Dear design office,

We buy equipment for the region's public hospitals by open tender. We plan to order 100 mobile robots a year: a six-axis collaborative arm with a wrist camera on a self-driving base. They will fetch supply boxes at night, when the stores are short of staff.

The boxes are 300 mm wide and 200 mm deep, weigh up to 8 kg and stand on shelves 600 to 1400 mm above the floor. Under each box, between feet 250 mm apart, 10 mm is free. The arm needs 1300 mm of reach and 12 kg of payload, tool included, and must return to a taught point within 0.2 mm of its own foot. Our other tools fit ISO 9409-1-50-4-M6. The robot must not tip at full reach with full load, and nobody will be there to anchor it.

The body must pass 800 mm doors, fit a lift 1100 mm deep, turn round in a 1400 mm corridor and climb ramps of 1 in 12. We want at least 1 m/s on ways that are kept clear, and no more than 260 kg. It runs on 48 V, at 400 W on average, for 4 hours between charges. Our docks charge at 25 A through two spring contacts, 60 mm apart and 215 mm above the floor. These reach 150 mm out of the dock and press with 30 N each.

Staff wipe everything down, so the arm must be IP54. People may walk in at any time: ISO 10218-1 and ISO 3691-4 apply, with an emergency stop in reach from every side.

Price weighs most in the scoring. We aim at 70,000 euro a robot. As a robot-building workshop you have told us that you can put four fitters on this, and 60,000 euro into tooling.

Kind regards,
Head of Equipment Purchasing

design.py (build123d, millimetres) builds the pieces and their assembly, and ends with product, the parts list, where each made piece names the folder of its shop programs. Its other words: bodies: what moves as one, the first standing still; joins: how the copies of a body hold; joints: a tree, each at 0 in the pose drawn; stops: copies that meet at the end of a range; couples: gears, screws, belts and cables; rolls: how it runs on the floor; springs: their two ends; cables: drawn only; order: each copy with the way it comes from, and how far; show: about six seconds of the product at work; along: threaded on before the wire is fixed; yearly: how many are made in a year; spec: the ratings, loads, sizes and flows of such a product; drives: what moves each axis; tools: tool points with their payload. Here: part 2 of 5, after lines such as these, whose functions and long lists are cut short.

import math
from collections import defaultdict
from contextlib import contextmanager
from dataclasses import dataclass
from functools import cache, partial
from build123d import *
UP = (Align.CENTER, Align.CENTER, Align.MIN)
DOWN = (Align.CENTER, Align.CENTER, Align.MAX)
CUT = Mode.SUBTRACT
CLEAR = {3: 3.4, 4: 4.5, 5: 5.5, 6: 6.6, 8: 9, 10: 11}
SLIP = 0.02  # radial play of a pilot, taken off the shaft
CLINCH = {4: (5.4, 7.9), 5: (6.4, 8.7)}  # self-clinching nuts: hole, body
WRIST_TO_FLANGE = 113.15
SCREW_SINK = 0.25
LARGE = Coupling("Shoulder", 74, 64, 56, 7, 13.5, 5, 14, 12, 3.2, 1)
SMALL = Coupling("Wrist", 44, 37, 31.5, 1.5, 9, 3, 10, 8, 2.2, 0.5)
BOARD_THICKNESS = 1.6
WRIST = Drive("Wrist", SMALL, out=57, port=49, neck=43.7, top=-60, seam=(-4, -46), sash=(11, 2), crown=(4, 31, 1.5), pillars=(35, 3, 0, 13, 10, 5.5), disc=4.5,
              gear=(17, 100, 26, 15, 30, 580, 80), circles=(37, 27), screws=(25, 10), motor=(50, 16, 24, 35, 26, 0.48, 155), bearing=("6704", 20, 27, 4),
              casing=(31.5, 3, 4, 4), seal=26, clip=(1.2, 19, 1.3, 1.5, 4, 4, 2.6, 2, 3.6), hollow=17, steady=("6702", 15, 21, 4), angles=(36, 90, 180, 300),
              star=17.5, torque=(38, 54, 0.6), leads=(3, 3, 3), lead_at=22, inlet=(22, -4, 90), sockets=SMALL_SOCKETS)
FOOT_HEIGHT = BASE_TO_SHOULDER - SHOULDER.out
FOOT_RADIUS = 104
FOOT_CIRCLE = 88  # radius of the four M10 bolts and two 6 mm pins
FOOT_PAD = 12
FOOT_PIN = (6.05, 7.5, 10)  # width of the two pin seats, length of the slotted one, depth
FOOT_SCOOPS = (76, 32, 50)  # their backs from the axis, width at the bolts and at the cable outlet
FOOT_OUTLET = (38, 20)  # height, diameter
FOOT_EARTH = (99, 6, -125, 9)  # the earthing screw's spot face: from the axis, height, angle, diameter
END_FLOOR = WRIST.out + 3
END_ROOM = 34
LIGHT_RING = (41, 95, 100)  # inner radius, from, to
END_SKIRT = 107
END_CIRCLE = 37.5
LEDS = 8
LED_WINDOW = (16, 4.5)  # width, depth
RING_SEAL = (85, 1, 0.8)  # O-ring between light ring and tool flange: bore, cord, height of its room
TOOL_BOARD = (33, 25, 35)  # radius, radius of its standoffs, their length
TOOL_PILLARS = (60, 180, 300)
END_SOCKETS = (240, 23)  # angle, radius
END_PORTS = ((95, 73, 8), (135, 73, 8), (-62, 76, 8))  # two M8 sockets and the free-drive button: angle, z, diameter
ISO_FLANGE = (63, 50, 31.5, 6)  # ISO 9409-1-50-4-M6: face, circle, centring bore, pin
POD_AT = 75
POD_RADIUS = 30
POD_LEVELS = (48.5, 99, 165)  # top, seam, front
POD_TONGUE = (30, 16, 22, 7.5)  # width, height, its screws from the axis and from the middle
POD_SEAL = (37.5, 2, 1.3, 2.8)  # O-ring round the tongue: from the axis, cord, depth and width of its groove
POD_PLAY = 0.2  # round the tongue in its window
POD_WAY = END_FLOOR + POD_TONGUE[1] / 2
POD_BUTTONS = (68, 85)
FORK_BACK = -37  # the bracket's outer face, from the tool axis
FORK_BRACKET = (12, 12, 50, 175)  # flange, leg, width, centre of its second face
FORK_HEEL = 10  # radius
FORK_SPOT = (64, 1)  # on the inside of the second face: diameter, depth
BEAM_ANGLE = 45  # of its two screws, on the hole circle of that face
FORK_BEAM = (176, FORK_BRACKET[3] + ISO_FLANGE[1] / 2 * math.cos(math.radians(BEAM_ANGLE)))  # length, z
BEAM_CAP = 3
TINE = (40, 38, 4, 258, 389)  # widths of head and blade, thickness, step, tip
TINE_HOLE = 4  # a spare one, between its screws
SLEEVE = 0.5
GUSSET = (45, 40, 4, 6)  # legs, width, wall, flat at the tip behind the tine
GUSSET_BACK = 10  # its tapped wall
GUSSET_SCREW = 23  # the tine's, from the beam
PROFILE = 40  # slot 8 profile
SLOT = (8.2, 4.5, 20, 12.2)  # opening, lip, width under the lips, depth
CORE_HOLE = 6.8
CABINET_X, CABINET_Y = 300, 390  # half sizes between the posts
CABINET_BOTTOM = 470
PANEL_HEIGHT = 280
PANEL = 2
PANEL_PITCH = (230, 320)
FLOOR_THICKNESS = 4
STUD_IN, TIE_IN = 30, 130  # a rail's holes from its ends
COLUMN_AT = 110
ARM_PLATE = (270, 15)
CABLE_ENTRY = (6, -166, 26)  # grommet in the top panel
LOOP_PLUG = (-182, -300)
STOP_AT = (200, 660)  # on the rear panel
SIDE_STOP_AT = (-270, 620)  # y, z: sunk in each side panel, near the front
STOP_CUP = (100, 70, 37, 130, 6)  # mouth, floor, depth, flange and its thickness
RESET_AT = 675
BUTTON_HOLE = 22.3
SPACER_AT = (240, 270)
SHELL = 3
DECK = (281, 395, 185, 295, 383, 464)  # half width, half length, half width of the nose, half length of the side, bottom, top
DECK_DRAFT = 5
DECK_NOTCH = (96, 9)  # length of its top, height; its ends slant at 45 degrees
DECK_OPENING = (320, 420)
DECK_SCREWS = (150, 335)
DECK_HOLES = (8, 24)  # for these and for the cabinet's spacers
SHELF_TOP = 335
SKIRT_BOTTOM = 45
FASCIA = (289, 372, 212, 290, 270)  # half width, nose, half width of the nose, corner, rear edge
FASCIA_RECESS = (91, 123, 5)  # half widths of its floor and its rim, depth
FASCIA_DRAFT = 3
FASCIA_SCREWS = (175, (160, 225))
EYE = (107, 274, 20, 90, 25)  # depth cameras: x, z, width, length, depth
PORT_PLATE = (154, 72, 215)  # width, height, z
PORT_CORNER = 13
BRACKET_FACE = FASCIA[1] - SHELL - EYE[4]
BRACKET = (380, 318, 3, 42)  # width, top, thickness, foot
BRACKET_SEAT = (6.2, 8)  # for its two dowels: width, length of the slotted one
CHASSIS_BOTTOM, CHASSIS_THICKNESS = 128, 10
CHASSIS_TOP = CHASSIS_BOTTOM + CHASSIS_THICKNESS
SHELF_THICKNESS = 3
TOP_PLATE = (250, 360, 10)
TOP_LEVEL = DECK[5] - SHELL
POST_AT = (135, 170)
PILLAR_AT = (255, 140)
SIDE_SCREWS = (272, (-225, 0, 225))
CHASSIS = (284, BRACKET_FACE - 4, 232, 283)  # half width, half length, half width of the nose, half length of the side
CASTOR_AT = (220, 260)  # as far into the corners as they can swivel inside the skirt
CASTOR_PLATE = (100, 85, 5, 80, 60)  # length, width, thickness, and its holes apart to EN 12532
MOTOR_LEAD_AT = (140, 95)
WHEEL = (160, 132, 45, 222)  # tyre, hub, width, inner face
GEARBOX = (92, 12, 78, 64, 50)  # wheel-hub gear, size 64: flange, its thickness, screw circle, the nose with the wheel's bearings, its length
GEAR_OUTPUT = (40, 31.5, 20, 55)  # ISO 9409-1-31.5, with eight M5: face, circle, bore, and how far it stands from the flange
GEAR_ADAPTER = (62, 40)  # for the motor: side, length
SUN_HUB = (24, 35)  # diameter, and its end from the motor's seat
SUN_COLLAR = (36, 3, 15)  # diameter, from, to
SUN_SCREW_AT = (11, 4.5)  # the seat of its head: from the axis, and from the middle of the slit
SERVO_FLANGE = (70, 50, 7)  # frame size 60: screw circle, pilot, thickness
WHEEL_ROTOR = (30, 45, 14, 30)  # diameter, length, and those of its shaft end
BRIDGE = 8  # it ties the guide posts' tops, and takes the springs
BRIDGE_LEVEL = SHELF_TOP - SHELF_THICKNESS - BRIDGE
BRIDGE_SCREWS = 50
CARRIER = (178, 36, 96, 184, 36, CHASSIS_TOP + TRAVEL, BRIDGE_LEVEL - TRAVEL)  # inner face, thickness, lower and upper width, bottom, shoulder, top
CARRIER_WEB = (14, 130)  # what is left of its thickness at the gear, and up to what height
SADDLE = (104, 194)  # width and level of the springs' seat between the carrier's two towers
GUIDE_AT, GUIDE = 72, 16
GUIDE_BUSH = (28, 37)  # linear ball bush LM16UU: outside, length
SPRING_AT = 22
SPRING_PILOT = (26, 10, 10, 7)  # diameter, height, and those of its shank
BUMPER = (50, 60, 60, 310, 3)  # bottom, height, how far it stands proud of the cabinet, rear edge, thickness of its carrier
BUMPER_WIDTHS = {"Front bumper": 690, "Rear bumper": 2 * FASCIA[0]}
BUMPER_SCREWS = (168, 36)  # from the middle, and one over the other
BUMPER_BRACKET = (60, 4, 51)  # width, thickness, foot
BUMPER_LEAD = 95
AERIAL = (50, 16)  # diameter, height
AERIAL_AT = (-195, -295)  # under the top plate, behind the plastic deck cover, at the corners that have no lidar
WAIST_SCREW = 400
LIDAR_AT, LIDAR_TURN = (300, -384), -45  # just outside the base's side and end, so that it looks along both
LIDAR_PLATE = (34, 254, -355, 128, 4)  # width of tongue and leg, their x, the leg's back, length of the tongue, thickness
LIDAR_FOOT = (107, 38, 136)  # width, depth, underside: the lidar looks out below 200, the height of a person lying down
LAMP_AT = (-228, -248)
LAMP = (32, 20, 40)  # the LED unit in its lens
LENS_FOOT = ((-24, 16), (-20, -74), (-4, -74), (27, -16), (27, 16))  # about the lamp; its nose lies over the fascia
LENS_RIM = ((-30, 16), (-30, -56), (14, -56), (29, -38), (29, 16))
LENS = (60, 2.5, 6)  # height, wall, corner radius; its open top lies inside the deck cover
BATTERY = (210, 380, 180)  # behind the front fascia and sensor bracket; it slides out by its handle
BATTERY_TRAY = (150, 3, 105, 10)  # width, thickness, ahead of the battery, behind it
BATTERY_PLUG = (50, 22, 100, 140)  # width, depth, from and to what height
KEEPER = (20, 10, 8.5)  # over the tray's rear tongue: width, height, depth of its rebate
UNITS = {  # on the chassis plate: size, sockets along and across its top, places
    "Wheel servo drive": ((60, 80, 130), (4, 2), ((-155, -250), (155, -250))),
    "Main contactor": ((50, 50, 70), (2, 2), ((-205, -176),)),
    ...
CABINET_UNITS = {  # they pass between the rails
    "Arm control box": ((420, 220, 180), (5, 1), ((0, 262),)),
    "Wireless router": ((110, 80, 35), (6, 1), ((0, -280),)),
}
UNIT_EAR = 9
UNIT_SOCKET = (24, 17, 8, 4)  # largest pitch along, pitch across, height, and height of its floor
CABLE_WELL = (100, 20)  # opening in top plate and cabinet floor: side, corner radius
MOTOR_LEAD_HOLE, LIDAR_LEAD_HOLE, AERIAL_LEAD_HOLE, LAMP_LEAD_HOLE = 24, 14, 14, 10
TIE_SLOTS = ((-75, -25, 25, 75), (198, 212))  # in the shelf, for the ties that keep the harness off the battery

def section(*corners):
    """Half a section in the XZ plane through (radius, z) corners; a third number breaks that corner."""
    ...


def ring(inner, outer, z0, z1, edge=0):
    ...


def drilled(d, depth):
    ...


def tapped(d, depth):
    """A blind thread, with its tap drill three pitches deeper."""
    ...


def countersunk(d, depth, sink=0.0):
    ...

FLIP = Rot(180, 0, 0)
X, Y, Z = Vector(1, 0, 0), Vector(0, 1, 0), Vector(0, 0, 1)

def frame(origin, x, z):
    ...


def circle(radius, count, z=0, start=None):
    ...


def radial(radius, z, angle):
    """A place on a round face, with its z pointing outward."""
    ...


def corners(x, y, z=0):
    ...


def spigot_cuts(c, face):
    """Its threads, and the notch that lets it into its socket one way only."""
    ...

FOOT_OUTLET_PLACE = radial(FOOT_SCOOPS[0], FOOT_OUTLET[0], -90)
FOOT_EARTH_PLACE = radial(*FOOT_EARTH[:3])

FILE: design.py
def foot_pockets():
    back, bolt, outlet = FOOT_SCOOPS
    with BuildSketch() as sketch:
        with PolarLocations(back + outlet / 2, 4, 45):
            SlotOverall(outlet, bolt)
        with Locations((0, -back - outlet / 2)):
            RectangleRounded(outlet, outlet, 10.5)
    return sketch.sketch


def foot_pin_seats():
    with BuildSketch() as sketch:
        with Locations((FOOT_CIRCLE, 0)):
            Circle(FOOT_PIN[0] / 2)
        with Locations((-FOOT_CIRCLE, 0)):
            SlotOverall(FOOT_PIN[1], FOOT_PIN[0])
    return sketch.sketch


def make_foot():
    c, tip = LARGE, FOOT_HEIGHT + LARGE.depth - 0.5
    with BuildPart() as part:
        with BuildSketch(Plane.XZ):
            with BuildLine():
                RadiusArc((FOOT_RADIUS, 3), (c.radius, FOOT_HEIGHT), 330)
                Polyline((c.radius, FOOT_HEIGHT), (c.pilot, FOOT_HEIGHT), (c.pilot, tip - 0.6), (c.pilot - 0.6, tip), (c.bore, tip), (c.bore, FOOT_HEIGHT - 8),
                         (66, FOOT_HEIGHT - 14), (70, 0), (FOOT_RADIUS, 0), (FOOT_RADIUS, 3))
            make_face()
        revolve(axis=Axis.Z)
        extrude(Pos(0, 0, FOOT_PAD) * foot_pockets(), FOOT_HEIGHT, dir=(0, 0, 1), mode=CUT)
        with Locations(*circle(FOOT_CIRCLE, 4, FOOT_PAD)):
            drilled(CLEAR[10], FOOT_PAD)
        extrude(foot_pin_seats(), FOOT_PIN[2], dir=(0, 0, 1), mode=CUT)
        with Locations(FOOT_OUTLET_PLACE):
            drilled(FOOT_OUTLET[1], 16)
        with Locations(FOOT_EARTH_PLACE):
            Cylinder(FOOT_EARTH[3] / 2, FOOT_RADIUS - FOOT_EARTH[0] + 1, align=UP, mode=CUT)
            tapped(4, 10)
        spigot_cuts(c, Pos(0, 0, FOOT_HEIGHT))
    return part.part


def make_cable_elbow():
    """An M20 angled gland; its outlet looks down and to the side."""
    with BuildPart() as part:
        Cylinder(FOOT_OUTLET[1] / 2, 9, align=DOWN)
        with BuildSketch():
            RegularPolygon(12, 6, major_radius=False)
        extrude(amount=6)
        Cylinder(11, 26, align=UP)
        with Locations((0, 0, 26)):
            Sphere(11)
        with Locations(Pos(0, 0, 26) * Rot(0, 40, 0)):
            Cylinder(10.5, 18, align=UP)
            Cylinder(7, 18, align=UP, mode=CUT)
        with Locations((0, 0, 26)):
            Sphere(7.5, mode=CUT)
            drilled(14, 35)
    return part.part


# ---------------------------------------------------------------- end module and camera: z along J6, x toward the camera
END_FACE = Pos(0, 0, WRIST.out) * FLIP


def tool_pillars(z):
    return [Rot(0, 0, a) * Pos(TOOL_BOARD[1], 0, z) for a in TOOL_PILLARS]


END_SOCKET_SEAT = Rot(0, 0, END_SOCKETS[0]) * Pos(END_SOCKETS[1], 0, END_FLOOR) * Rot(0, 0, 90)


def tongue_screws(z):
    return [Pos(POD_TONGUE[2], side * POD_TONGUE[3], z) for side in (-1, 1)]


def flange_screws(z):
    return circle(END_CIRCLE, LEDS, z, 0)


def tongue_outline(x, grow=0):
    with BuildSketch(Plane.YZ.offset(x)) as sketch:
        with Locations((0, POD_WAY)):
            RectangleRounded(POD_TONGUE[0] + 2 * grow, POD_TONGUE[1] + 2 * grow, 4 + grow)
    return sketch.sketch


def make_end_module():
    c, (step, z0, z1) = SMALL, LIGHT_RING
    tip = WRIST.out - c.depth + 0.5
    with BuildPart() as part:
        revolve(section((10, WRIST.out - 2, 0.5), (c.bore, WRIST.out - 2), (c.bore, tip), (c.pilot, tip, 0.6), (c.pilot, WRIST.out), (c.radius, WRIST.out, 0.4), (c.radius, z0),
                        (step, z0), (step, z1, 0.3), (END_ROOM, z1, 0.4), (END_ROOM, END_FLOOR), (10, END_FLOOR, 0.5)), Axis.Z)
        spigot_cuts(c, END_FACE)
        extrude(tongue_outline(END_ROOM - 5, POD_PLAY), 20, dir=(1, 0, 0), mode=CUT)
        for d, places in ((3, tool_pillars(END_FLOOR) + [END_SOCKET_SEAT]), (4, tongue_screws(END_FLOOR))):
            with Locations(*places):
                drilled(d, 5)
        with Locations(*flange_screws(z1)):
            tapped(3, 8)
        with Locations(*circle(END_CIRCLE, LEDS, z1)):
            Box(16, *LED_WINDOW, align=DOWN, mode=CUT)
        for angle, z, d in END_PORTS:
            with Locations(radial(c.radius - 1, z, angle)):
                Cylinder(6.5, 2, align=UP, mode=CUT)
                drilled(d, c.radius - END_ROOM)
    return part.part


def make_light_ring():
    (step, z0, z1), (bore, _, room) = LIGHT_RING, RING_SEAL
    with BuildPart() as part:
        revolve(section((step + 0.1, z0), (SMALL.radius, z0), (SMALL.radius, z1 - room), (bore / 2, z1 - room), (bore / 2, z1 - 0.1), (step + 0.1, z1 - 0.1)), Axis.Z)
    return part.part


def make_light_ring_seal():
    with BuildPart() as part:
        Torus((RING_SEAL[0] + RING_SEAL[1]) / 2, RING_SEAL[1] / 2)
    return part.part


def make_camera_seal():
    at, cord, depth, _ = POD_SEAL
    path = tongue_outline(at, cord / 2 - depth).wire()
    with BuildPart() as part:
        with BuildSketch(Plane(path @ 0, z_dir=path % 0)):
            Circle(cord / 2)
        sweep(path=path)
    return part.part


def make_tool_flange():
    face, holes, centring, pin = ISO_FLANGE
    seat, end = LIGHT_RING[2], WRIST_TO_FLANGE
    with BuildPart() as part:
        revolve(section((0, seat + 4), (END_ROOM - 2, seat + 4), (END_ROOM - 2, seat - 1.5), (END_ROOM - SLIP, seat - 1.5, 0.4), (END_ROOM - SLIP, seat), (SMALL.radius, seat),
                        (SMALL.radius, END_SKIRT, 2), (face / 2, END_SKIRT), (face / 2, end, 0.5), (centring / 2, end, 0.5), (centring / 2, end - 6), (0, end - 6)), Axis.Z)
        with Locations(*circle(holes / 2, 4, end)):
            drilled(6, end - seat - 4)
        with Locations((holes / 2, 0, end)):
            drilled(pin, end - seat - 4)
        with Locations(*flange_screws(END_SKIRT)):
            drilled(CLEAR[3], END_SKIRT - seat)
            drilled(6.5, 3.5)
    return part.part


def make_tool_board():
    with BuildPart() as part:
        with BuildSketch():
            Circle(TOOL_BOARD[0] - 1.5)
            with Locations(*tool_pillars(0)):
                Circle(1.6, mode=CUT)
        extrude(amount=BOARD_THICKNESS)
    return part.part


def make_tool_socket():
    """An M8 panel socket under its hexagon cap."""
    with BuildPart() as part:
        Cylinder(4, 12, align=DOWN)
        with BuildSketch():
            RegularPolygon(5.5, 6, major_radius=False)
        extrude(amount=4)
    return part.part


def make_teach_button():
    with BuildPart() as part:
        revolve(section((0, -10), (4, -10), (4, 0), (6, 0), (6, 1.6, 0.7), (4, 1.6), (4, 1), (3.6, 1), (3.6, 2.2, 0.5), (0, 2.2)), Axis.Z)
    return part.part


POD_SCREWS = [Pos(POD_AT, 0, 0) * radial(POD_RADIUS - 0.3, POD_LEVELS[1] + 5, a) for a in (140, 220)]
POD_KEYS = [Pos(POD_AT, 0, 0) * radial(POD_RADIUS - 3.5, z, 90) for z in POD_BUTTONS]
CAMERA_SEAT = POD_LEVELS[2] - 32
INSERT = 4  # diameter and length of an M3 heat-set insert


def make_camera_head():
    top, seam, _ = POD_LEVELS
    r, (at, _, depth, width) = POD_RADIUS, POD_SEAL
    groove = tongue_outline(at - width / 2, 1) - tongue_outline(at - width / 2, -depth)
    with BuildPart() as dome:
        with BuildSketch(Plane.XZ) as outline:
            Polygon((0, top), (r, top), (r, seam), (r - 2.7, seam), (r - 2.7, seam + 10), (0, seam + 10), align=None)
            fillet([v for v in outline.vertices() if v.X > 1 and v.Y < top + 1], r - 3)
        revolve(axis=Axis.Z)
    with BuildPart() as room:
        with Locations((0, 0, top + 6)):
            Cylinder(r - 7, seam - top + 10, align=UP)
        fillet(room.edges().sort_by(Axis.Z)[0], r - 9)
    with BuildPart() as part:
        with BuildSketch(Plane.YZ.offset(END_ROOM)):  # neck
            with Locations((0, (END_FLOOR + LIGHT_RING[1]) / 2)):
                RectangleRounded(40, LIGHT_RING[1] - END_FLOOR + 3, 10)
        extrude(amount=POD_AT - END_ROOM - 5)
        Cylinder(SMALL.radius + 0.3, 2 * END_SKIRT, mode=CUT)
        with Locations((POD_AT, 0, 0)):
            add(dome.part)
        extrude(tongue_outline(POD_TONGUE[2] - 5), SMALL.radius + 10 - POD_TONGUE[2], dir=(1, 0, 0))  # tongue
        extrude(groove, width, dir=(1, 0, 0), mode=CUT)
        with Locations((POD_AT, 0, 0)):
            add(room.part, mode=CUT)
        with Locations(Pos(POD_AT, 0, POD_WAY) * Rot(0, 90, 0)):  # cable way, open upward at its inner end
            drilled(7, POD_AT)
        with Locations((POD_TONGUE[2], 0, POD_WAY)):
            Box(12, 7, POD_TONGUE[1], align=UP, mode=CUT)
        for side in (-1, 1):  # sunk panels, one with the buttons
            with BuildSketch(Plane((POD_AT, side * (r - 3.5), sum(POD_BUTTONS) / 2), (0, 0, 1), (0, side, 0))):
                SlotOverall(38, 18)
            extrude(amount=6, mode=CUT)
        with Locations(*POD_KEYS):
            drilled(8.1, 12)
        with Locations(*tongue_screws(END_FLOOR + POD_TONGUE[1])):
            drilled(CLEAR[4], POD_TONGUE[1])
        with Locations(*POD_SCREWS):
            drilled(INSERT, 9)
    return part.part


def make_camera_sleeve():
    _, seam, front = POD_LEVELS
    r = POD_RADIUS
    with BuildPart() as barrel:
        revolve(section((r - 2.5, seam), (r, seam, 0.4), (r, seam + 12), (r - 2.7, front - 8), (r - 3.2, front - 7.5), (r - 2.8, front - 7), (r - 3, front, 1.2), (23.2, front), (23.2, front - 2.5),
                        (21.2, front - 2.5), (21.2, front - 9), (9, front - 9), (9, front - 11.5), (r - 5.5, front - 11.5), (r - 2.5, seam + 12)), Axis.Z)
        with Locations(*corners(12, 12, CAMERA_SEAT)):  # posts for the camera board
            Cylinder(4, front - 11 - CAMERA_SEAT, align=UP)
        with Locations(*[p * FLIP for p in corners(12, 12, CAMERA_SEAT)]):
            drilled(INSERT, 8)
        with Locations((-15, 0, front - 8)):
            drilled(5, 5)
        for angle in (135, 225):  # grip grooves
            with Locations(Rot(0, 0, angle) * Pos(r + 0.6, 0, seam + 14) * Rot(0, -3.3, 0)):
                Cylinder(1.6, front - seam, align=UP, mode=CUT)
    with BuildPart() as part:
        with Locations((POD_AT, 0, 0)):
            add(barrel.part)
        with Locations(*[p * Pos(0, 0, 0.3) for p in POD_SCREWS]):
            countersunk(3, 3.5, 0.3)
    return part.part


def make_camera_module():
    with BuildPart() as part:
        Box(32, 32, BOARD_THICKNESS, align=DOWN)
        Box(15, 15, 8, align=UP)
        Cylinder(7, 26, align=UP)
        with Locations(*corners(12, 12)):
            drilled(CLEAR[3], 2)
    return part.part


def make_camera_light():
    return ring(9.5, 21, 0, 4, 0.5)


def make_camera_window():
    with BuildPart() as part:
        Cylinder(23, 2, align=UP)
    return part.part


# ---------------------------------------------------------------- slot 8 profile
def slot_outline():
    """One slot, opening toward +x."""
    opening, lip, wide, depth = SLOT
    face = PROFILE / 2
    half = [(face + 1, opening / 2), (face - lip, opening / 2), (face - lip, wide / 2), (face - lip - 2.5, wide / 2), (face - depth, 4.8)]
    with BuildSketch() as sketch:
        Polygon(*half, *[(x, -y) for x, y in reversed(half)], align=None)
    return sketch.sketch


@cache
def square_profile():
    with BuildSketch() as sketch:
        RectangleRounded(PROFILE, PROFILE, 3)
        with PolarLocations(0, 4):
            add(slot_outline(), mode=CUT)
        with GridLocations(30, 30, 2, 2):
            RectangleRounded(5.5, 5.5, 1, mode=CUT)
        Circle(CORE_HOLE / 2, mode=CUT)
    return sketch.sketch


@cache
def round_profile():
    """A quarter round toward +x and +y, about its core hole."""
    with BuildSketch() as sketch:
        with Locations((-PROFILE / 2, -PROFILE / 2)):
            Circle(PROFILE)
        Rectangle(PROFILE, PROFILE, mode=Mode.INTERSECT)
        with PolarLocations(0, 2, 180, 180):
            add(slot_outline(), mode=CUT)
        with Locations((-15, -15)):
            RectangleRounded(5.5, 5.5, 1, mode=CUT)
        Circle(CORE_HOLE / 2, mode=CUT)
    return sketch.sketch


END_THREAD = 26


def profile(outline, length, ends=0):
    """From z = 0 to its length, with M8 in the core at so many ends, the lower one first."""
    with BuildPart() as part:
        extrude(outline, length, dir=(0, 0, 1))
        for end in (FLIP, Pos(0, 0, length))[:ends]:
            with Locations(end):
                drilled(8, END_THREAD)
    return part.part


def rail_holes(length, inset):
    return [Pos(PROFILE / 2, 0, z) * Rot(0, 90, 0) for z in (inset, length - inset)]


def rail(length, studs=True):
    with BuildPart() as part:
        add(profile(square_profile(), length))
        with Locations(*rail_holes(length, TIE_IN)):
            drilled(CLEAR[8], PROFILE)
        if studs:
            with Locations(*rail_holes(length, STUD_IN)):
                drilled(CLEAR[8], PROFILE)
                drilled(14, SLOT[3] + 0.5)
    return part.part


CAP_PEG = CORE_HOLE + 0.2


def peg(length):
    """Tight in a profile's core hole; drawn over the tips of its crush ribs"""
    with BuildPart() as part:
        revolve(section((0, -length), (CAP_PEG / 2, -length, 0.6), (CAP_PEG / 2, 0), (0, 0)), Axis.Z)
    return part.part


def slot_nut(d):
    """The profile's face is z = 0, and its slot runs along x."""
    with BuildPart() as part:
        with BuildSketch(Plane.YZ.offset(-8)):
            half = [(6.75, 0), (6.75, -4), (4.6, -6.4)]
            Polygon(*[(y, z - SLOT[1]) for y, z in half + [(-y, z) for y, z in reversed(half)]], align=None)
        extrude(amount=16, dir=(1, 0, 0))
        drilled(d, 12)
    return part.part


# ---------------------------------------------------------------- fork: in the end module's coordinates
FORK_FACE = Pos(FORK_BACK + FORK_BRACKET[1], 0, FORK_BRACKET[3]) * Rot(0, 90, 0)
BEAM_SCREW = ISO_FLANGE[1] / 2 * math.sin(math.radians(BEAM_ANGLE))
BEAM_HOLES = [Pos(FORK_BRACKET[3] - FORK_BEAM[1], side * BEAM_SCREW) for side in (-1, 1)]
SPARE_HOLES = [Rot(0, 0, BEAM_ANGLE * k) * Pos(ISO_FLANGE[1] / 2, 0) for k in (-2, -1, 0, 1, 2, 4)]
GUSSET_TOP = FORK_BEAM[1] + PROFILE / 2


def bracket_face(length):
    """A disc like the tool flange, on a stem toward -x."""
    with BuildSketch() as sketch:
        Circle(ISO_FLANGE[0] / 2)
        Rectangle(length, FORK_BRACKET[2], align=(Align.MAX, Align.CENTER))
        fillet([v for v in sketch.vertices() if 1 - length < v.X < 0], 6.5)
    return sketch.sketch


def make_fork_bracket():
    flange, leg, _, centre = FORK_BRACKET
    _, holes, centring, pin = ISO_FLANGE
    with BuildPart() as part:
        extrude(Pos(0, 0, WRIST_TO_FLANGE) * bracket_face(-FORK_BACK), flange, dir=(0, 0, 1))
        extrude(Pos(FORK_BACK, 0, centre) * Rot(0, -90, 0) * bracket_face(centre - WRIST_TO_FLANGE), leg, dir=(1, 0, 0))
        fillet(part.edges().filter_by(Axis.Y).group_by(Axis.Z)[0].sort_by(Axis.X)[0], FORK_HEEL)
        with Locations((0, 0, WRIST_TO_FLANGE + flange)):
            drilled(24, flange)
            with Locations(*circle(holes / 2, 4)):
                drilled(CLEAR[6], flange)
                drilled(11, 6.5)
            with Locations((holes / 2, 0, 0)):
                drilled(pin, flange)
        with Locations(FORK_FACE):
            drilled(*FORK_SPOT)
            drilled(centring, leg)
            with Locations(*BEAM_HOLES):
                drilled(CLEAR[6], leg)
            with Locations(*SPARE_HOLES):
                drilled(5, leg)
    return part.part


def make_beam_cap():
    with BuildPart() as part:
        with BuildSketch():
            RectangleRounded(PROFILE, PROFILE, 1)
        extrude(amount=BEAM_CAP)
        add(peg(10))
    return part.part


GUSSET_CORNERS = ((0, 0), (0, GUSSET[0]), (-GUSSET[3], GUSSET[0]), (-GUSSET[0], GUSSET[2]), (-GUSSET[0], 0))


def gusset_pocket():
    leg, width, _, _ = GUSSET
    with BuildSketch() as sketch:
        with Locations((-GUSSET_BACK, 0)):
            RectangleRounded(leg, width - 6, 6.5, align=(Align.MAX, Align.CENTER))
    return sketch.sketch


def make_gusset():
    """Its corner is the origin; one leg runs along -x under the beam, the other along z behind the tine."""
    leg, width, wall, _ = GUSSET
    with BuildPart() as part:
        with BuildSketch(Plane.XZ):
            Polygon(*GUSSET_CORNERS, align=None)
        extrude(amount=width / 2, both=True)
        extrude(Pos(0, 0, wall) * gusset_pocket(), leg, dir=(0, 0, 1), mode=CUT)
        with Locations((-PROFILE / 2, 0, wall)):
            drilled(CLEAR[6], wall)
        with Locations(Pos(0, 0, GUSSET_SCREW) * Rot(0, 90, 0)):
            drilled(6, GUSSET_BACK)
    return part.part


TINE_SCREWS = (FORK_BEAM[1], GUSSET_TOP + GUSSET_SCREW)


def make_tine():
    """Flat, along x, which is the distance from J5."""
    (wide, narrow, thick, step, tip), heel = TINE, GUSSET_TOP - PROFILE
    with BuildPart() as part:
        with BuildSketch() as outline:
            half = [(heel, wide / 2), (step, wide / 2), (step, narrow / 2), (tip - 0.5, narrow / 2)]
            Polygon(*[(x, -y) for x, y in half], *reversed(half), align=None)
            with Locations(*[(x, 0) for x in TINE_SCREWS]):
                Circle(CLEAR[6] / 2, mode=CUT)
            with Locations((sum(TINE_SCREWS) / 2, 0)):
                Circle(TINE_HOLE / 2, mode=CUT)
        extrude(amount=thick)
    return part.part


def make_tine_sleeve():
    with BuildPart() as part:
        with BuildSketch():
            RectangleRounded(TINE[1] + 2 * SLEEVE, TINE[2] + 2 * SLEEVE, SLEEVE)
            Rectangle(TINE[1], TINE[2], mode=CUT)
        extrude(amount=TINE[4] - TINE[3])
    return part.part


# ---------------------------------------------------------------- cabinet
def plate(outline, thickness, holes):
    """A flat piece from z = 0, with through holes as (diameter, places)."""
    with BuildPart() as part:
        extrude(outline, thickness, dir=(0, 0, 1))
        for d, places in holes:
            with Locations(*[Pos(0, 0, thickness) * p for p in places]):
                drilled(d, thickness)
    return part.part


def rectangle(width, height, radius, windows=()):
    """Rounded, with windows as (width, height, radius, places)."""
    with BuildSketch() as sketch:
        RectangleRounded(width, height, radius)
        for w, h, r, places in windows:
            with Locations(*places):
                RectangleRounded(w, h, r, mode=CUT)
    return sketch.sketch


def unit_screws(size):
    return [Pos(side * (size[0] / 2 + UNIT_EAR), y) for side in (-1, 1) for y in ((-40, 40) if size[1] > 150 else (0,))]


def units_holes(units):
    return [Pos(x, y) * p for size, _, places in units.values() for x, y in places for p in unit_screws(size)]


def socket_pitch(size, sockets):
    return min(UNIT_SOCKET[0], math.floor(0.9 * size[0] / sockets[0]))


def unit_sockets(size, sockets):
    """The floors of the sockets on a unit's top."""
    return [Pos(0, 0, size[2] + UNIT_SOCKET[3]) * p for p in GridLocations(socket_pitch(size, sockets), UNIT_SOCKET[1], *sockets).local_locations]


HALF = PROFILE / 2
STUDS = corners(CABINET_X - STUD_IN, CABINET_Y + HALF) + corners(CABINET_X + HALF, CABINET_Y - STUD_IN)
POSTS = corners(CABINET_X + HALF, CABINET_Y + HALF)
COLUMNS = corners(COLUMN_AT, COLUMN_AT)
SPACERS = corners(*SPACER_AT)
PANEL_ROWS = (FLOOR_THICKNESS + HALF - PANEL_HEIGHT / 2, PANEL_HEIGHT / 2 - HALF)
TOP_PITCH = 125  # along the deck rails
TOP_SCREWS = [Pos(i * PANEL_PITCH[0], j * (CABINET_Y - HALF)) for j in (-1, 1) for i in (-1, 0, 1)] + corners(CABINET_X - HALF, TOP_PITCH)
PANEL_MIDDLE = CABINET_BOTTOM + PANEL_HEIGHT / 2
SIDE_STOP = Pos(SIDE_STOP_AT[0], SIDE_STOP_AT[1] - PANEL_MIDDLE)
CUP_SCREWS = circle((STOP_CUP[0] + STOP_CUP[3]) / 4, 4)
RESET = Pos(0, RESET_AT - PANEL_MIDDLE)
LOOP_SCREWS = [Pos(LOOP_PLUG[0] + side * 12, LOOP_PLUG[1]) for side in (-1, 1)]


def panel_screws(pitch):
    return [Pos(i * pitch, y) for y in PANEL_ROWS for i in (-1, 0, 1)]


def stop_places():
    return [Pos(side * STOP_AT[0], STOP_AT[1] - PANEL_MIDDLE) for side in (-1, 1)]


def make_cabinet_floor():
    outline = rectangle(2 * (CABINET_X + PROFILE), 2 * (CABINET_Y + PROFILE), PROFILE, [(PROFILE + 3, PROFILE + 3, 2, COLUMNS), (CABLE_WELL[0], *CABLE_WELL, [Pos()])])
    return plate(outline, FLOOR_THICKNESS, [(CLEAR[8], STUDS + POSTS + SPACERS), (4, units_holes(CABINET_UNITS))])


def make_front_panel():
    return plate(rectangle(2 * CABINET_X, PANEL_HEIGHT, 1), PANEL, [(CLEAR[8], panel_screws(PANEL_PITCH[0]))])


def make_rear_panel():
    vents = [Pos(20 * k, -20) for k in range(-6, 7)]
    return plate(rectangle(2 * CABINET_X, PANEL_HEIGHT, 1, [(6, 100, 2.9, vents)]), PANEL, [(CLEAR[8], panel_screws(PANEL_PITCH[0])), (BUTTON_HOLE, stop_places() + [RESET])])


def make_side_panel():
    holes = [(CLEAR[8], panel_screws(PANEL_PITCH[1])), (STOP_CUP[0], [SIDE_STOP]), (CLEAR[4], [SIDE_STOP * p for p in CUP_SCREWS])]
    return plate(rectangle(2 * CABINET_Y, PANEL_HEIGHT, 1), PANEL, holes)


def make_stop_cup():
    """Behind a side panel, so that the button's head lies flush with it."""
    mouth, floor, depth, flange, thick = STOP_CUP
    with BuildPart() as part:
        revolve(section((BUTTON_HOLE / 2, -depth), (BUTTON_HOLE / 2, -depth - PANEL), (floor / 2 + 1.5, -depth - PANEL), (mouth / 2, -thick), (flange / 2, -thick), (flange / 2, 0),
                        (mouth / 2, 0), (floor / 2, -depth)), Axis.Z)
        with Locations(*CUP_SCREWS):
            drilled(4, thick)
    return part.part


def make_top_panel():
    return plate(rectangle(2 * CABINET_X, 2 * CABINET_Y, 1), PANEL,
                 [(CLEAR[8], TOP_SCREWS + COLUMNS), (CABLE_ENTRY[2], [Pos(*CABLE_ENTRY[:2])]), (CLEAR[4], LOOP_SCREWS)])


def make_arm_plate():
    side, thick = ARM_PLATE
    with BuildPart() as part:
        add(plate(rectangle(side, side, 12), thick, [(10, circle(FOOT_CIRCLE, 4)), (6, circle(FOOT_CIRCLE, 2, 0, 0))]))
        with Locations(*corners(COLUMN_AT, COLUMN_AT, thick)):
            countersunk(8, thick, SCREW_SINK)
        with Locations((0, 0, thick)):  # for the socket block in the foot
            tapped(3, 6)
    return part.part


def make_corner_cap():
    """An eighth of a ball, about the post's core hole."""
    with BuildPart() as part:
        with Locations((-HALF, -HALF, 0)):
            Sphere(PROFILE, rotation=(0, 0, 225))
        Box(PROFILE, PROFILE, PROFILE + 1, align=UP, mode=Mode.INTERSECT)
        add(peg(16))
    return part.part


def grommet(hole, sheet):
    r, lip, wall = hole / 2, round(hole / 18, 1), round(hole / 10, 1)
    with BuildPart() as part:
        revolve(section((r - wall, -2), (r + lip, -2, 0.8), (r + lip, 0), (r, 0), (r, sheet), (r + lip, sheet), (r + lip, sheet + 2, 0.8), (r - wall, sheet + 2)), Axis.Z)
    return part.part


def make_edge_trim():
    side, radius = CABLE_WELL
    with BuildPart() as part:
        for grow, z, height in ((5, -1.5, 1.5), (0, 0, FLOOR_THICKNESS), (5, FLOOR_THICKNESS, 1.5)):
            with BuildSketch(Plane.XY.offset(z)):
                RectangleRounded(side + 2 * grow, side + 2 * grow, radius + grow)
                RectangleRounded(side - 3, side - 3, radius - 1.5, mode=CUT)
            extrude(amount=height)
    return part.part


def make_loop_plug():
    """A network plug in its coupler, which is screwed to the top panel."""
    with BuildPart() as part:
        Box(44, 18, 17, align=UP)
        chamfer(part.edges().filter_by(Axis.X), 1.5)
        with BuildSketch(Plane.YZ.offset(7)):  # the seam between the two
            with Locations((0, 8.5)):
                Rectangle(20, 19)
                Rectangle(14, 13, mode=CUT)
        extrude(amount=1.5, mode=CUT)
        with Locations(Pos(22, 0, 9) * Rot(0, 90, 0)):
            Cone(6.5, 4, 16, align=UP)
        with Locations(*[Pos(side * 12, 0) * FLIP for side in (-1, 1)]):
            drilled(4, 9)
    return part.part


def boxed_unit(piece):
    """A bought unit in its case: two ears, cooling ribs and a socket or shrouded terminal for each lead."""
    (size, sockets, _), screw = (UNITS[piece], 5) if piece in UNITS else (CABINET_UNITS[piece], 4)
    (width, depth, height), along, (_, across, proud, _) = size, socket_pitch(size, sockets), UNIT_SOCKET
    with BuildPart() as part:
        Box(width, depth, height, align=UP)
        chamfer(part.edges().filter_by(Axis.Z), 2)
        Box(width + 4 * UNIT_EAR - 4, depth / 2, 3, align=UP)
        with Locations((0, 0, height)):
            Box(along * sockets[0], across * sockets[1] - 2, proud, align=UP)
        with Locations(*unit_sockets(size, sockets)):
            Box(along - 3, across - 5, proud, align=UP, mode=CUT)
        with Locations((0, 0, height / 2)):
            with GridLocations(width / 7, depth, 5, 2):
                Box(width / 16, 5, height * 0.7, mode=CUT)
        with Locations(*[Pos(0, 0, 3) * p for p in unit_screws(size)]):
            drilled(CLEAR[screw], 3)
    return part.part


# ---------------------------------------------------------------- base: frame
def octagon(half_x, half_y, nose, side, radius):
    quarter = [(half_x, side), (nose, half_y)]
    half = quarter + [(-x, y) for x, y in reversed(quarter)]
    with BuildSketch() as sketch:
        Polygon(*half, *[(-x, -y) for x, y in half], align=None)
        fillet(sketch.vertices(), radius)
    return sketch.sketch


ENDS = (Pos(), Rot(0, 0, 180))
GUIDE_X = CARRIER[0] + CARRIER[1] / 2
GUIDES = corners(GUIDE_X, GUIDE_AT)

CASTOR_SCREWS = [c * p for c in corners(*CASTOR_AT) for p in corners(CASTOR_PLATE[3] / 2, CASTOR_PLATE[4] / 2)]
BRACKET_SCREWS = [Pos(x, 30 - BRACKET_FACE) for x in (-110, 0, 110)]
BRACKET_PINS = [Pos(side * 145, 32 - BRACKET_FACE) for side in (-1, 1)]
BUMPER_LEVELS = [BUMPER[0] + (BUMPER[1] + side * BUMPER_SCREWS[1]) / 2 for side in (-1, 1)]
BUMPER_BRACKETS = [frame((side * BUMPER_SCREWS[0], SHELL - FASCIA[1], CHASSIS_BOTTOM), Y, -Z) for side in (-1, 1)]
BUMPER_FOOT_SCREWS = [Pos(BUMPER_BRACKET[2] - 11, side * BUMPER_BRACKET[0] / 4, BUMPER_BRACKET[1]) for side in (-1, 1)]
BUMPER_THREADS = [Pos(0, 0, CHASSIS_BOTTOM - z) * Rot(0, -90, 0) for z in BUMPER_LEVELS]
AERIAL_SCREWS = [Pos(side * (AERIAL[0] / 2 - 7), 0) for side in (-1, 1)]
BATTERY_SCREWS = [Pos(side * 35, 10 - BATTERY[1] / 2 - BATTERY_TRAY[2]) for side in (-1, 1)]
KEEPER_EDGE = BATTERY[1] / 2 + 2
KEEPER_SCREWS = [Pos(side * 55, KEEPER_EDGE + KEEPER[2] + 5) for side in (-1, 1)]
MOTOR_LEADS = [Pos(i * MOTOR_LEAD_AT[0], j * MOTOR_LEAD_AT[1]) for i, j in ((-1, -1), (1, -1), (1, 1))]  # the last is for the rear bumper's lead
SHELF_SCREWS = [Pos(SIDE_SCREWS[0], y) for y in SIDE_SCREWS[1]]
LIDAR_PLACE = Pos(*LIDAR_AT) * Rot(0, 0, LIDAR_TURN)
LIDAR_LEAD = Pos(177, -225) * Rot(0, 0, LIDAR_TURN)
LIDAR_PLATE_SCREWS = [Pos(250, y) for y in (-259, -241)]  # beside the side cover's flange
LIDAR_SCREWS = [Pos(side * 27, side * 27) for side in (-1, 1)]
LAMP_SCREWS = [Pos(side * (LAMP[0] / 2 - 5), 0) for side in (-1, 1)]
WAIST = (POST_AT[0] + HALF, POST_AT[1] + HALF)


def both_ends(places):
    return [end * p for end in ENDS for p in places]


def chassis_threads():
    bumpers = both_ends([Pos((bracket * p).position.X, (bracket * p).position.Y) for bracket in BUMPER_BRACKETS for p in BUMPER_FOOT_SCREWS])
    return [(5, both_ends(BRACKET_SCREWS) + units_holes(UNITS) + BATTERY_SCREWS + KEEPER_SCREWS), (6, bumpers), (8, CASTOR_SCREWS)]


def make_chassis_plate():
    with BuildSketch() as outline:
        add(octagon(*CHASSIS, 10))
        for end in ENDS:
            with Locations(end * Pos(WHEEL[3] + WHEEL[2], 0)):
                RectangleRounded(2 * WHEEL[2] + 8, WHEEL[0] - 6, 6, mode=CUT)
            with Locations(end * Pos(CARRIER[0] + CARRIER[1], 0)):
                RectangleRounded(2 * CARRIER[1] + 6, CARRIER[2] + 16, 4, mode=CUT)
        with Locations(*MOTOR_LEADS):
            Circle(MOTOR_LEAD_HOLE / 2, mode=CUT)
    holes = [(CLEAR[8], GUIDES + corners(*POST_AT) + corners(*PILLAR_AT)), (6, both_ends(BRACKET_PINS))]
    return plate(outline.sketch, CHASSIS_THICKNESS, holes + chassis_threads())


def make_shelf():
    ties = both_ends([Pos(x, y) for x in TIE_SLOTS[0] for y in TIE_SLOTS[1]])
    outline = rectangle(2 * FASCIA[0] - 8, 2 * FASCIA[4] - 2, 2, [(2 * WAIST[0] + 2, 2 * WAIST[1] + 2, 1, [Pos()]), (7, 3.5, 1, ties)])
    return plate(outline, SHELF_THICKNESS, [(CLEAR[8], corners(*PILLAR_AT)), (CLEAR[6], corners(GUIDE_X, BRIDGE_SCREWS)), (CLEAR[4], both_ends(SHELF_SCREWS)),
                                            (CLINCH[4][0], both_ends(LIDAR_PLATE_SCREWS)), (CLEAR[4], both_ends([Pos(*LAMP_AT) * p for p in LAMP_SCREWS])),
                                            (LIDAR_LEAD_HOLE, both_ends([LIDAR_LEAD])), (LAMP_LEAD_HOLE, both_ends([Pos(*LAMP_AT)]))])


def aerial_screws():
    return both_ends([Pos(*AERIAL_AT) * p for p in AERIAL_SCREWS])


def make_top_plate():
    half_x, half_y, thick = TOP_PLATE
    with BuildSketch() as outline:
        add(octagon(half_x + 10, half_y + 10, DECK[2] - 10, DECK[3] - 15, 10))
        RectangleRounded(CABLE_WELL[0], *CABLE_WELL, mode=CUT)
    with BuildPart() as part:
        add(plate(outline.sketch, thick, [(CLEAR[8], COLUMNS), (8, SPACERS), (5, corners(*DECK_SCREWS)), (4, aerial_screws())]))
        with Locations(*corners(*POST_AT, thick)):
            countersunk(8, thick, SCREW_SINK)
    return part.part


def make_spacer():
    return ring(4.5, 10, 0, CABINET_BOTTOM - TOP_LEVEL)


WAIST_HEIGHT = TOP_LEVEL - TOP_PLATE[2] - SHELF_TOP - 2
WAIST_MIDDLE = SHELF_TOP + 1 + WAIST_HEIGHT / 2


def waist_panel(width, pitch, *more):
    level = WAIST_SCREW - WAIST_MIDDLE
    return plate(rectangle(width, WAIST_HEIGHT, 1), PANEL, [(CLEAR[8], [Pos(side * pitch, level) for side in (-1, 1)]), (8, [Pos(0, level)]), *more])


def make_aerial():
    """A puck that takes the top plate as its ground plane."""
    across, height = AERIAL
    with BuildPart() as part:
        Cylinder(across / 2, height, align=UP)
        fillet(part.edges().group_by(Axis.Z)[-1], 2)
        with Locations(*[Pos(0, 0, height) * p for p in AERIAL_SCREWS]):
            drilled(CLEAR[4], height)
            drilled(8.5, height - 3)
    return part.part


def make_light_strip():
    with BuildPart() as part:
        Box(220, 12, 5, align=UP)
        chamfer(part.edges().filter_by(Axis.X).group_by(Axis.Z)[-1], 2)
    return part.part


def make_corner_lamp():
    with BuildPart() as part:
        with BuildSketch():
            RectangleRounded(*LAMP[:2], 6)
        extrude(amount=LAMP[2])
        fillet(part.edges().group_by(Axis.Z)[-1], 3)
        with Locations(*[p * FLIP for p in LAMP_SCREWS]):
            drilled(4, 9)
    return part.part


def lens_skin(inset=0):
    height, _, corner = LENS
    with BuildPart() as part:
        for z, outline in ((0, LENS_FOOT), (height, LENS_RIM)):
            with BuildSketch(Plane.XY.offset(z)) as plan:
                Polygon(*outline, align=None)
                if inset:
                    offset(amount=-inset, kind=Kind.INTERSECTION)
                fillet(plan.vertices(), corner - inset)
        loft(ruled=True)
        if inset:
            split(bisect_by=Plane.XY.offset(inset))
    return part.part


def make_lamp_lens():
    """A translucent cup that widens upward; the lamp's two screws clamp its floor to the shelf."""
    wall = LENS[1]
    with BuildPart() as part:
        add(lens_skin())
        add(lens_skin(wall), mode=CUT)
        with Locations((0, 0, wall)):
            drilled(LAMP_LEAD_HOLE, wall)
            with Locations(*LAMP_SCREWS):
                drilled(CLEAR[4], wall)
    return part.part


def make_lidar_plate():
    """The front one: from the shelf over the fascia, down outside it, and out under the lidar. Its leg lies in the quarter that the lidar doesn't scan."""
    (width, x, back, tongue, thick), (across, depth, level) = LIDAR_PLATE, LIDAR_FOOT
    half = (SHELF_TOP + thick - level) / 2
    with BuildPart() as part:
        extrude(frame((x, back - thick, SHELF_TOP + thick), Y, -Z) * angle_section(half, tongue, thick), width / 2, both=True)
        extrude(frame((x, back, level), -Y, Z) * angle_section(half, back - LIDAR_AT[1], thick), width / 2, both=True)
        with BuildSketch(Plane.XY.offset(level)):
            with Locations((x + (across - width) / 2, LIDAR_AT[1])):
                RectangleRounded(across, depth, 6)
        extrude(amount=thick)
        with Locations(*[Pos(0, 0, SHELF_TOP + thick) * p for p in LIDAR_PLATE_SCREWS]):
            drilled(CLEAR[4], thick)
        with Locations(*[Pos(0, 0, level + thick) * LIDAR_PLACE * p for p in LIDAR_SCREWS]):
            drilled(4, thick)
    return part.part


def make_lidar():
    with BuildPart() as part:
        revolve(section((0, 0), (29, 0), (29, 12, 1.5), (24, 12), (28, 44), (31, 44), (31, 56, 2), (0, 56)), Axis.Z)
        add(plate(rectangle(66, 66, 6), 3, [(CLEAR[4], LIDAR_SCREWS)]))
    return part.part


def make_battery():
    """On its tray, with a handle and a plug on its front."""
    (width, depth, height), (tray, thick, ahead, behind), (plug, proud, low, high) = BATTERY, BATTERY_TRAY, BATTERY_PLUG
    with BuildPart() as part:
        Box(width, depth, height, align=UP)
        fillet(part.edges().filter_by(Axis.Z), 8)
        with Locations((0, (behind - ahead) / 2, 0)):
            Box(tray, depth + ahead + behind, thick, align=UP)
        with Locations((0, -(depth + proud) / 2, low)):
            Box(plug, proud, high - low, align=UP)
        with BuildSketch(Plane.XY.offset(height / 3)):
            with Locations((0, -depth / 2)):
                RectangleRounded(148, 120, 20)
                RectangleRounded(120, 92, 6, mode=CUT)
        extrude(amount=14)
        with Locations(*[Pos(0, 0, thick) * p for p in BATTERY_SCREWS]):
            drilled(CLEAR[5], thick)
    return part.part


def make_battery_keeper():
    width, height, rebate = KEEPER
    with BuildPart() as part:
        with Locations((0, KEEPER_EDGE, 0)):
            Box(BATTERY_TRAY[0], width, height, align=(Align.CENTER, Align.MIN, Align.MIN))
            Box(BATTERY_TRAY[0], rebate, BATTERY_TRAY[1] + 0.3, align=(Align.CENTER, Align.MIN, Align.MIN), mode=CUT)
        with Locations(*[Pos(0, 0, height) * p for p in KEEPER_SCREWS]):
            drilled(CLEAR[5], height)
    return part.part


# ---------------------------------------------------------------- base: covers
def deck_skin(inset=0, below=0):
    half_x, half_y, nose, side, bottom, top = DECK
    lean = math.tan(math.radians(DECK_DRAFT))
    with BuildPart() as part:
        for z in (bottom - below, top - inset):
            less = inset + (z - bottom) * lean
            with BuildSketch(Plane.XY.offset(z)):
                add(octagon(half_x - less, half_y - less, nose - less * 0.42, side - less * 0.4, 14 - inset))
        loft(ruled=True)
        fillet(part.edges().group_by(Axis.Z)[-1], 9 - inset)
    return part.part


DECK_CORNER = ((DECK[0] + DECK[2]) / 2, (DECK[1] + DECK[3]) / 2, math.degrees(math.atan2(DECK[1] - DECK[3], DECK[0] - DECK[2])))
DECK_NOTCHES = [Pos(i * DECK_CORNER[0], j * DECK_CORNER[1]) * Rot(0, 0, -i * j * DECK_CORNER[2]) for i in (-1, 1) for j in (-1, 1)]


def make_deck_cover():
    with BuildPart() as part:
        add(deck_skin())
        add(deck_skin(SHELL, 1), mode=CUT)
        for place in DECK_NOTCHES:
            with BuildSketch(Plane(Pos(0, 0, DECK[4]) * place * Rot(90, 0, 0))):
                Trapezoid(DECK_NOTCH[0] + 4 * DECK_NOTCH[1], 2 * DECK_NOTCH[1], 45)
            extrude(amount=12, both=True, mode=CUT)
        with BuildSketch(Plane.XY.offset(TOP_LEVEL - 1)):
            RectangleRounded(*DECK_OPENING, 20)
            with Locations(*SPACERS):
                Circle(DECK_HOLES[1] / 2)
            with Locations(*corners(*DECK_SCREWS)):
                Circle(DECK_HOLES[0] / 2)
        extrude(amount=SHELL + 2, mode=CUT)
    return part.part


def fascia_plan(inset=0, behind=0):
    """The front one; its sides lean in toward the nose."""
    half_x, front, nose, corner, rear = FASCIA
    narrow, wide, sunk = FASCIA_RECESS
    lean = math.tan(math.radians(FASCIA_DRAFT))
    half = [(narrow - inset * 0.08, sunk - front + inset), (wide + inset * 0.08, inset - front), (nose - inset * 0.43, inset - front),
            (half_x - inset - (corner - rear) * lean, inset * 0.38 - corner), (half_x - inset + behind * lean, behind - rear)]
    with BuildSketch() as plan:
        Polygon(*half, *[(-x, y) for x, y in reversed(half)], align=None)
        fillet([v for v in plan.vertices() if v.Y < -rear - 5 and abs(v.X) > wide - 5], 16 - inset)
        fillet([v for v in plan.vertices() if abs(v.X) < narrow + 5], 24 + inset)
    return plan.sketch


def fascia_skin(inset=0, behind=0, below=0):
    """Its top leans toward the nose too."""
    rear, lean = FASCIA[4], math.tan(math.radians(FASCIA_DRAFT))
    with BuildPart() as part:
        extrude(Pos(0, 0, SKIRT_BOTTOM - below) * fascia_plan(inset, behind), SHELF_TOP + 5 - SKIRT_BOTTOM + below, dir=(0, 0, 1))
        split(bisect_by=Plane((0, -rear, SHELF_TOP - inset), z_dir=(0, -lean, 1)), keep=Keep.BOTTOM)
        fillet([e for e in part.faces().sort_by(Axis.Z)[-1].edges() if e.center().Y < behind - rear - 1], 9 - inset)
    return part.part


def facing(y, x=0, z=0):
    """A place on something that looks to the front: its z points to -y, its y up."""
    return Pos(x, y, z) * Rot(90, 0, 0)


EYES = [Pos(side * EYE[0], EYE[1]) for side in (-1, 1)]
FASCIA_HOLES = [Pos(side * FASCIA_SCREWS[0], z) for side in (-1, 1) for z in FASCIA_SCREWS[1]]
PORT_SCREWS = [Pos(0, PORT_PLATE[2]) * p for p in corners(PORT_PLATE[0] / 2 - 12, PORT_PLATE[1] / 2 - 12)]
PORTS = [Pos(side * 30, PORT_PLATE[2]) for side in (-1, 1)]
SERVICE_PITCH = 38
SERVICE_PORTS = [Pos(k * SERVICE_PITCH, PORT_PLATE[2]) for k in (-1, 0, 1)]
BUMPER_HOLES = [Pos(side * BUMPER_SCREWS[0], z) for side in (-1, 1) for z in BUMPER_LEVELS]
BUMPER_FACE = CABINET_Y + PROFILE + PANEL + BUMPER[2]
EYE_SCREWS = [Pos(0, side * 22.5) for side in (-1, 1)]


def fascia_windows():
    with BuildSketch() as sketch:
        with Locations(*EYES):
            SlotOverall(EYE[3] + 2, EYE[2] + 2, rotation=90)
        with Locations((0, PORT_PLATE[2])):
            RectangleRounded(PORT_PLATE[0] + 2, PORT_PLATE[1] + 2, PORT_CORNER + 1)
        with Locations(*FASCIA_HOLES, *BUMPER_HOLES, (0, BUMPER_LEAD)):
            Circle(3.25)
    return sketch.sketch


def make_fascia():
    with BuildPart() as part:
        add(fascia_skin())
        add(fascia_skin(SHELL, 1, 1), mode=CUT)
        extrude(facing(-BRACKET_FACE) * fascia_windows(), 40, dir=(0, -1, 0), mode=CUT)
    return part.part


def bumper(piece):
    """Foam with a contact element in it, on a carrier that follows the fascia; drawn solid"""
    bottom, height, _, rear, carrier = BUMPER
    with BuildPart() as part:
        with BuildSketch(Plane.XY.offset(bottom)) as plan:
            with Locations((0, -rear)):
                Rectangle(BUMPER_WIDTHS[piece], BUMPER_FACE - rear, align=(Align.CENTER, Align.MAX))
            fillet(plan.vertices().group_by(Axis.Y)[0], 40)
            add(fascia_plan(), mode=CUT)
        extrude(amount=height)
        with Locations(*[facing(-BUMPER_FACE) * p for p in BUMPER_HOLES]):
            drilled(CLEAR[5], BUMPER_FACE - FASCIA[1])
            drilled(12, BUMPER_FACE - FASCIA[1] - carrier)
    return part.part


def angle_section(up, across, thickness):
    """A bent edge in the XZ plane: the outer corner is the origin, the legs run along +z and +x, the inner radius is one thickness."""
    with BuildSketch(Plane.XZ) as sketch:
        Polygon((0, 0), (across, 0), (across, thickness), (thickness, thickness), (thickness, up), (0, up), align=None)
        fillet([v for v in sketch.vertices() if abs(v.X) + abs(v.Y) < 0.01], 2 * thickness)
        fillet([v for v in sketch.vertices() if abs(v.X - thickness) + abs(v.Y - thickness) < 0.01], thickness)
    return sketch.sketch


def make_bumper_bracket():
    """Drawn upside down, about the outer corner of its bend."""
    width, thick, foot = BUMPER_BRACKET
    with BuildPart() as part:
        extrude(angle_section(CHASSIS_BOTTOM - BUMPER[0], foot, thick), width / 2, both=True)
        with Locations(*BUMPER_FOOT_SCREWS):
            drilled(CLEAR[6], thick)
        with Locations(*BUMPER_THREADS):
            drilled(5, thick)
    return part.part


SIDE_COVER = (SHELF_TOP - SHELF_THICKNESS - SKIRT_BOTTOM, 28, 2 * FASCIA[4] - 2)  # height, flange, length
SIDE_NOTCH = 13  # what is left of the flange at the shelf's posts


def make_side_cover():
    """Drawn upside down, about the outer corner of its bend."""
    height, flange, length = SIDE_COVER
    with BuildPart() as part:
        extrude(angle_section(height, flange, PANEL), length / 2, both=True)
        with Locations(*[(FASCIA[0] - SIDE_SCREWS[0], y, PANEL) for y in SIDE_SCREWS[1]]):
            drilled(CLINCH[4][0], PANEL)
        with Locations(*[(flange, side * PILLAR_AT[1], 0) for side in (-1, 1)]):
            Box(2 * (flange - SIDE_NOTCH), PROFILE + 6, 3 * PANEL, mode=CUT)
    return part.part


def bracket_holes():
    """As (diameter, places) in the upright, seen from the front."""
    return [(CLINCH[5][0], FASCIA_HOLES), (CLEAR[3], [e * p for e in EYES for p in EYE_SCREWS]), (CLINCH[4][0], PORT_SCREWS), (12, EYES)]


def bracket_window():
    """Behind the charge plate or the service plate."""
    with BuildSketch() as sketch:
        with Locations((0, PORT_PLATE[2])):
            RectangleRounded(2 * SERVICE_PITCH + 34, 50, 10)
    return sketch.sketch


def bracket_pin_seats():
    """A hole and a slot, so that the cameras come back to their calibrated place after a change of battery."""
    with BuildSketch() as sketch:
        with Locations(BRACKET_PINS[0]):
            Circle(BRACKET_SEAT[0] / 2)
        with Locations(BRACKET_PINS[1]):
            SlotOverall(BRACKET_SEAT[1], BRACKET_SEAT[0])
    return sketch.sketch


def make_sensor_bracket():
    width, top, thick, foot = BRACKET
    with BuildPart() as part:
        extrude(Pos(0, -BRACKET_FACE, CHASSIS_TOP) * Rot(0, 0, 90) * angle_section(top - CHASSIS_TOP, foot, thick), width / 2, both=True)
        for d, places in bracket_holes():
            with Locations(*[facing(-BRACKET_FACE) * p for p in places]):
                drilled(d, thick)
        extrude(facing(-BRACKET_FACE) * bracket_window(), thick, dir=(0, 1, 0), mode=CUT)
        with Locations(*[Pos(0, 0, CHASSIS_TOP + thick) * p for p in BRACKET_SCREWS]):
            drilled(CLEAR[5], thick)
        extrude(Pos(0, 0, CHASSIS_TOP) * bracket_pin_seats(), thick, dir=(0, 0, 1), mode=CUT)
    return part.part


def make_depth_camera():
    _, _, width, length, depth = EYE
    with BuildPart() as part:
        with BuildSketch():
            SlotOverall(length, width, rotation=90)
        extrude(amount=depth)
        with BuildSketch(Plane.XY.offset(depth)):
            SlotOverall(length - 5, width - 5, rotation=90)
        extrude(amount=-0.6, mode=CUT)
        with Locations(*[(0, y, depth) for y in (30, 8, -22, -35)]):
            drilled(8, 2)
        with Locations(*[p * FLIP for p in EYE_SCREWS]):
            drilled(3, 7)
    return part.part


PORT_DEPTH, PORT_HOLE, PORT_RECESS = 22, 22.5, 31
CONTACT = (12, 20, 6.2, 2)  # hole for its shank, length of its M8 stud, diameter and width of the relief
WASHER, NUT, LUG = 1.6, 6.8, 1  # thicknesses on that stud


def port_plate(bore, ports):
    width, height, z = PORT_PLATE
    with BuildPart() as part:
        with BuildSketch():
            with Locations((0, z)):
                RectangleRounded(width, height, PORT_CORNER)
        extrude(amount=PORT_DEPTH)
        with Locations(*[Pos(0, 0, PORT_DEPTH) * p for p in PORT_SCREWS]):
            drilled(CLEAR[4], PORT_DEPTH)
            drilled(8, 5)
        with Locations(*[Pos(0, 0, PORT_DEPTH) * p for p in ports]):
            drilled(bore, PORT_DEPTH)
            drilled(PORT_RECESS, 3)
    return part.part


def make_charge_contact():
    """Washer and nut seat on its shoulder, and the lug lies between two nuts: no plastic is in the clamped stack."""
    hole, stud, root, relief = CONTACT
    shank, shoulder = hole / 2 - 0.05, 3 - PORT_DEPTH
    with BuildPart() as part:
        revolve(section((0, shoulder - stud), (4, shoulder - stud, 0.8), (4, shoulder - relief), (root / 2, shoulder - relief), (root / 2, shoulder), (shank, shoulder, 0.3),
                        (shank, 0), (15, 0), (15, 5, 1), (0, 5)), Axis.Z)
    return part.part


def make_ring_terminal():
    with BuildPart() as part:
        with BuildSketch():
            Circle(7.5)
            Rectangle(6, 14, align=(Align.CENTER, Align.MAX))
            Circle(4.2, mode=CUT)
        extrude(amount=LUG)
        with Locations(Pos(0, -13, 3.2) * Rot(90, 0, 0)):
            Cylinder(3.2, 10, align=UP)
    return part.part


def service_unit(kind):
    """A panel unit of 22 mm: a key switch, a charging socket or a push button."""
    with BuildPart() as part:
        revolve(section((0, -PORT_DEPTH - 14), (11, -PORT_DEPTH - 14), (11, 0), (14.5, 0), (14.5, 6, 1), (0, 6)), Axis.Z)
        with Locations((0, 0, 6)):
            if kind == "key":
                Box(3, 18, 16, align=UP)
            elif kind == "socket":
                drilled(17, 14)
            else:
                drilled(22, 1.5)
    return part.part


# ---------------------------------------------------------------- base: wheels; z runs along the axle, outward
def axle_place(x):
    return Pos(x, 0, WHEEL[0] / 2) * Rot(0, 90, 0)


SPRING_SEATS = [Pos(GUIDE_X, side * SPRING_AT) for side in (-1, 1)]
GEAR_SEAT = CARRIER[0] + CARRIER[1] - CARRIER_WEB[0]
GEAR_SCREWS = circle(GEARBOX[2] / 2, 4)
HUB_SCREWS = circle(GEAR_OUTPUT[1] / 2, 8)


def make_wheel_carrier():
    inner, thick, narrow, wide, bottom, shoulder, top = CARRIER
    with BuildPart() as part:
        with BuildSketch(Plane.YZ.offset(inner)) as outline:
            half = [(narrow / 2, bottom), (narrow / 2, shoulder), (wide / 2, shoulder), (wide / 2, top), (SADDLE[0] / 2, top), (SADDLE[0] / 2, SADDLE[1])]
            Polygon(*half, *[(-y, z) for y, z in reversed(half)], align=None)
            fillet([v for v in outline.vertices() if v.Y < bottom + 1], 20)
            fillet([v for v in outline.vertices() if shoulder - 1 < v.Y < top - 1 and abs(v.X) < SADDLE[0] / 2 + 1], 6.5)
        extrude(amount=thick)
        with Locations((inner, 0, CARRIER_WEB[1])):
            Box(GEAR_SEAT - inner, wide, CARRIER_WEB[1], align=(Align.MIN, Align.CENTER, Align.MAX), mode=CUT)
        with Locations(axle_place(inner + thick)):
            drilled(GEARBOX[3], thick)
            with Locations(*GEAR_SCREWS):
                drilled(CLEAR[6], thick)
        with Locations(*[(GUIDE_X, side * GUIDE_AT, top) for side in (-1, 1)]):
            drilled(GUIDE_BUSH[0], top - shoulder)  # right through, so that its two bushes are in line
        with Locations(*[Pos(0, 0, SADDLE[1]) * p for p in SPRING_SEATS]):
            drilled(SPRING_PILOT[2], SPRING_PILOT[3] + 1)
    return part.part


GUIDE_LENGTH = BRIDGE_LEVEL - CHASSIS_TOP
SPRING_LENGTH = BRIDGE_LEVEL - SADDLE[1]


def make_guide_post():
    """Hardened and ground stock, with M8 in both ends."""
    with BuildPart() as part:
        revolve(section((0, 0), (GUIDE / 2, 0, 0.8), (GUIDE / 2, GUIDE_LENGTH, 0.8), (0, GUIDE_LENGTH)), Axis.Z)
        with Locations(FLIP, Pos(0, 0, GUIDE_LENGTH)):
            tapped(8, 18)
    return part.part


def make_guide_bridge():
    with BuildPart() as part:
        add(plate(rectangle(CARRIER[1], CARRIER[3], 4), BRIDGE, [(d, [Pos(0, side * y) for side in (-1, 1)]) for d, y in ((SPRING_PILOT[2], SPRING_AT), (6, BRIDGE_SCREWS))]))
        with Locations(*[(0, side * GUIDE_AT, BRIDGE) for side in (-1, 1)]):
            countersunk(8, BRIDGE, SCREW_SINK)
    return part.part


def make_spring_pilot():
    across, height, hole, length = SPRING_PILOT
    shank = hole / 2 + 0.02
    with BuildPart() as part:
        revolve(section((0, -length), (shank, -length, 0.5), (shank, 0), (across / 2, 0), (across / 2, height, 2), (0, height)), Axis.Z)
    return part.part


MOTOR_SEAT = -GEARBOX[1] - GEAR_ADAPTER[1]
MOTOR_SCREWS = [p * FLIP for p in circle(SERVO_FLANGE[0] / 2, 4, MOTOR_SEAT - SERVO_FLANGE[2])]
SUN_SCREW = frame((*SUN_SCREW_AT, MOTOR_SEAT + sum(SUN_COLLAR[1:]) / 2), X, Y)


def sun_section(play=0):
    (hub, length), (collar, start, end), r = SUN_HUB, SUN_COLLAR, WHEEL_ROTOR[2] / 2
    steps = ((collar / 2, end), (hub / 2, end), (hub / 2, length), (r, length), (r, GEARBOX[1] - MOTOR_SEAT))
    return section((0, MOTOR_SEAT + start), (collar / 2 + play, MOTOR_SEAT + start), *[(x + play, MOTOR_SEAT + z + play) for x, z in steps], (0, GEARBOX[1] + play))
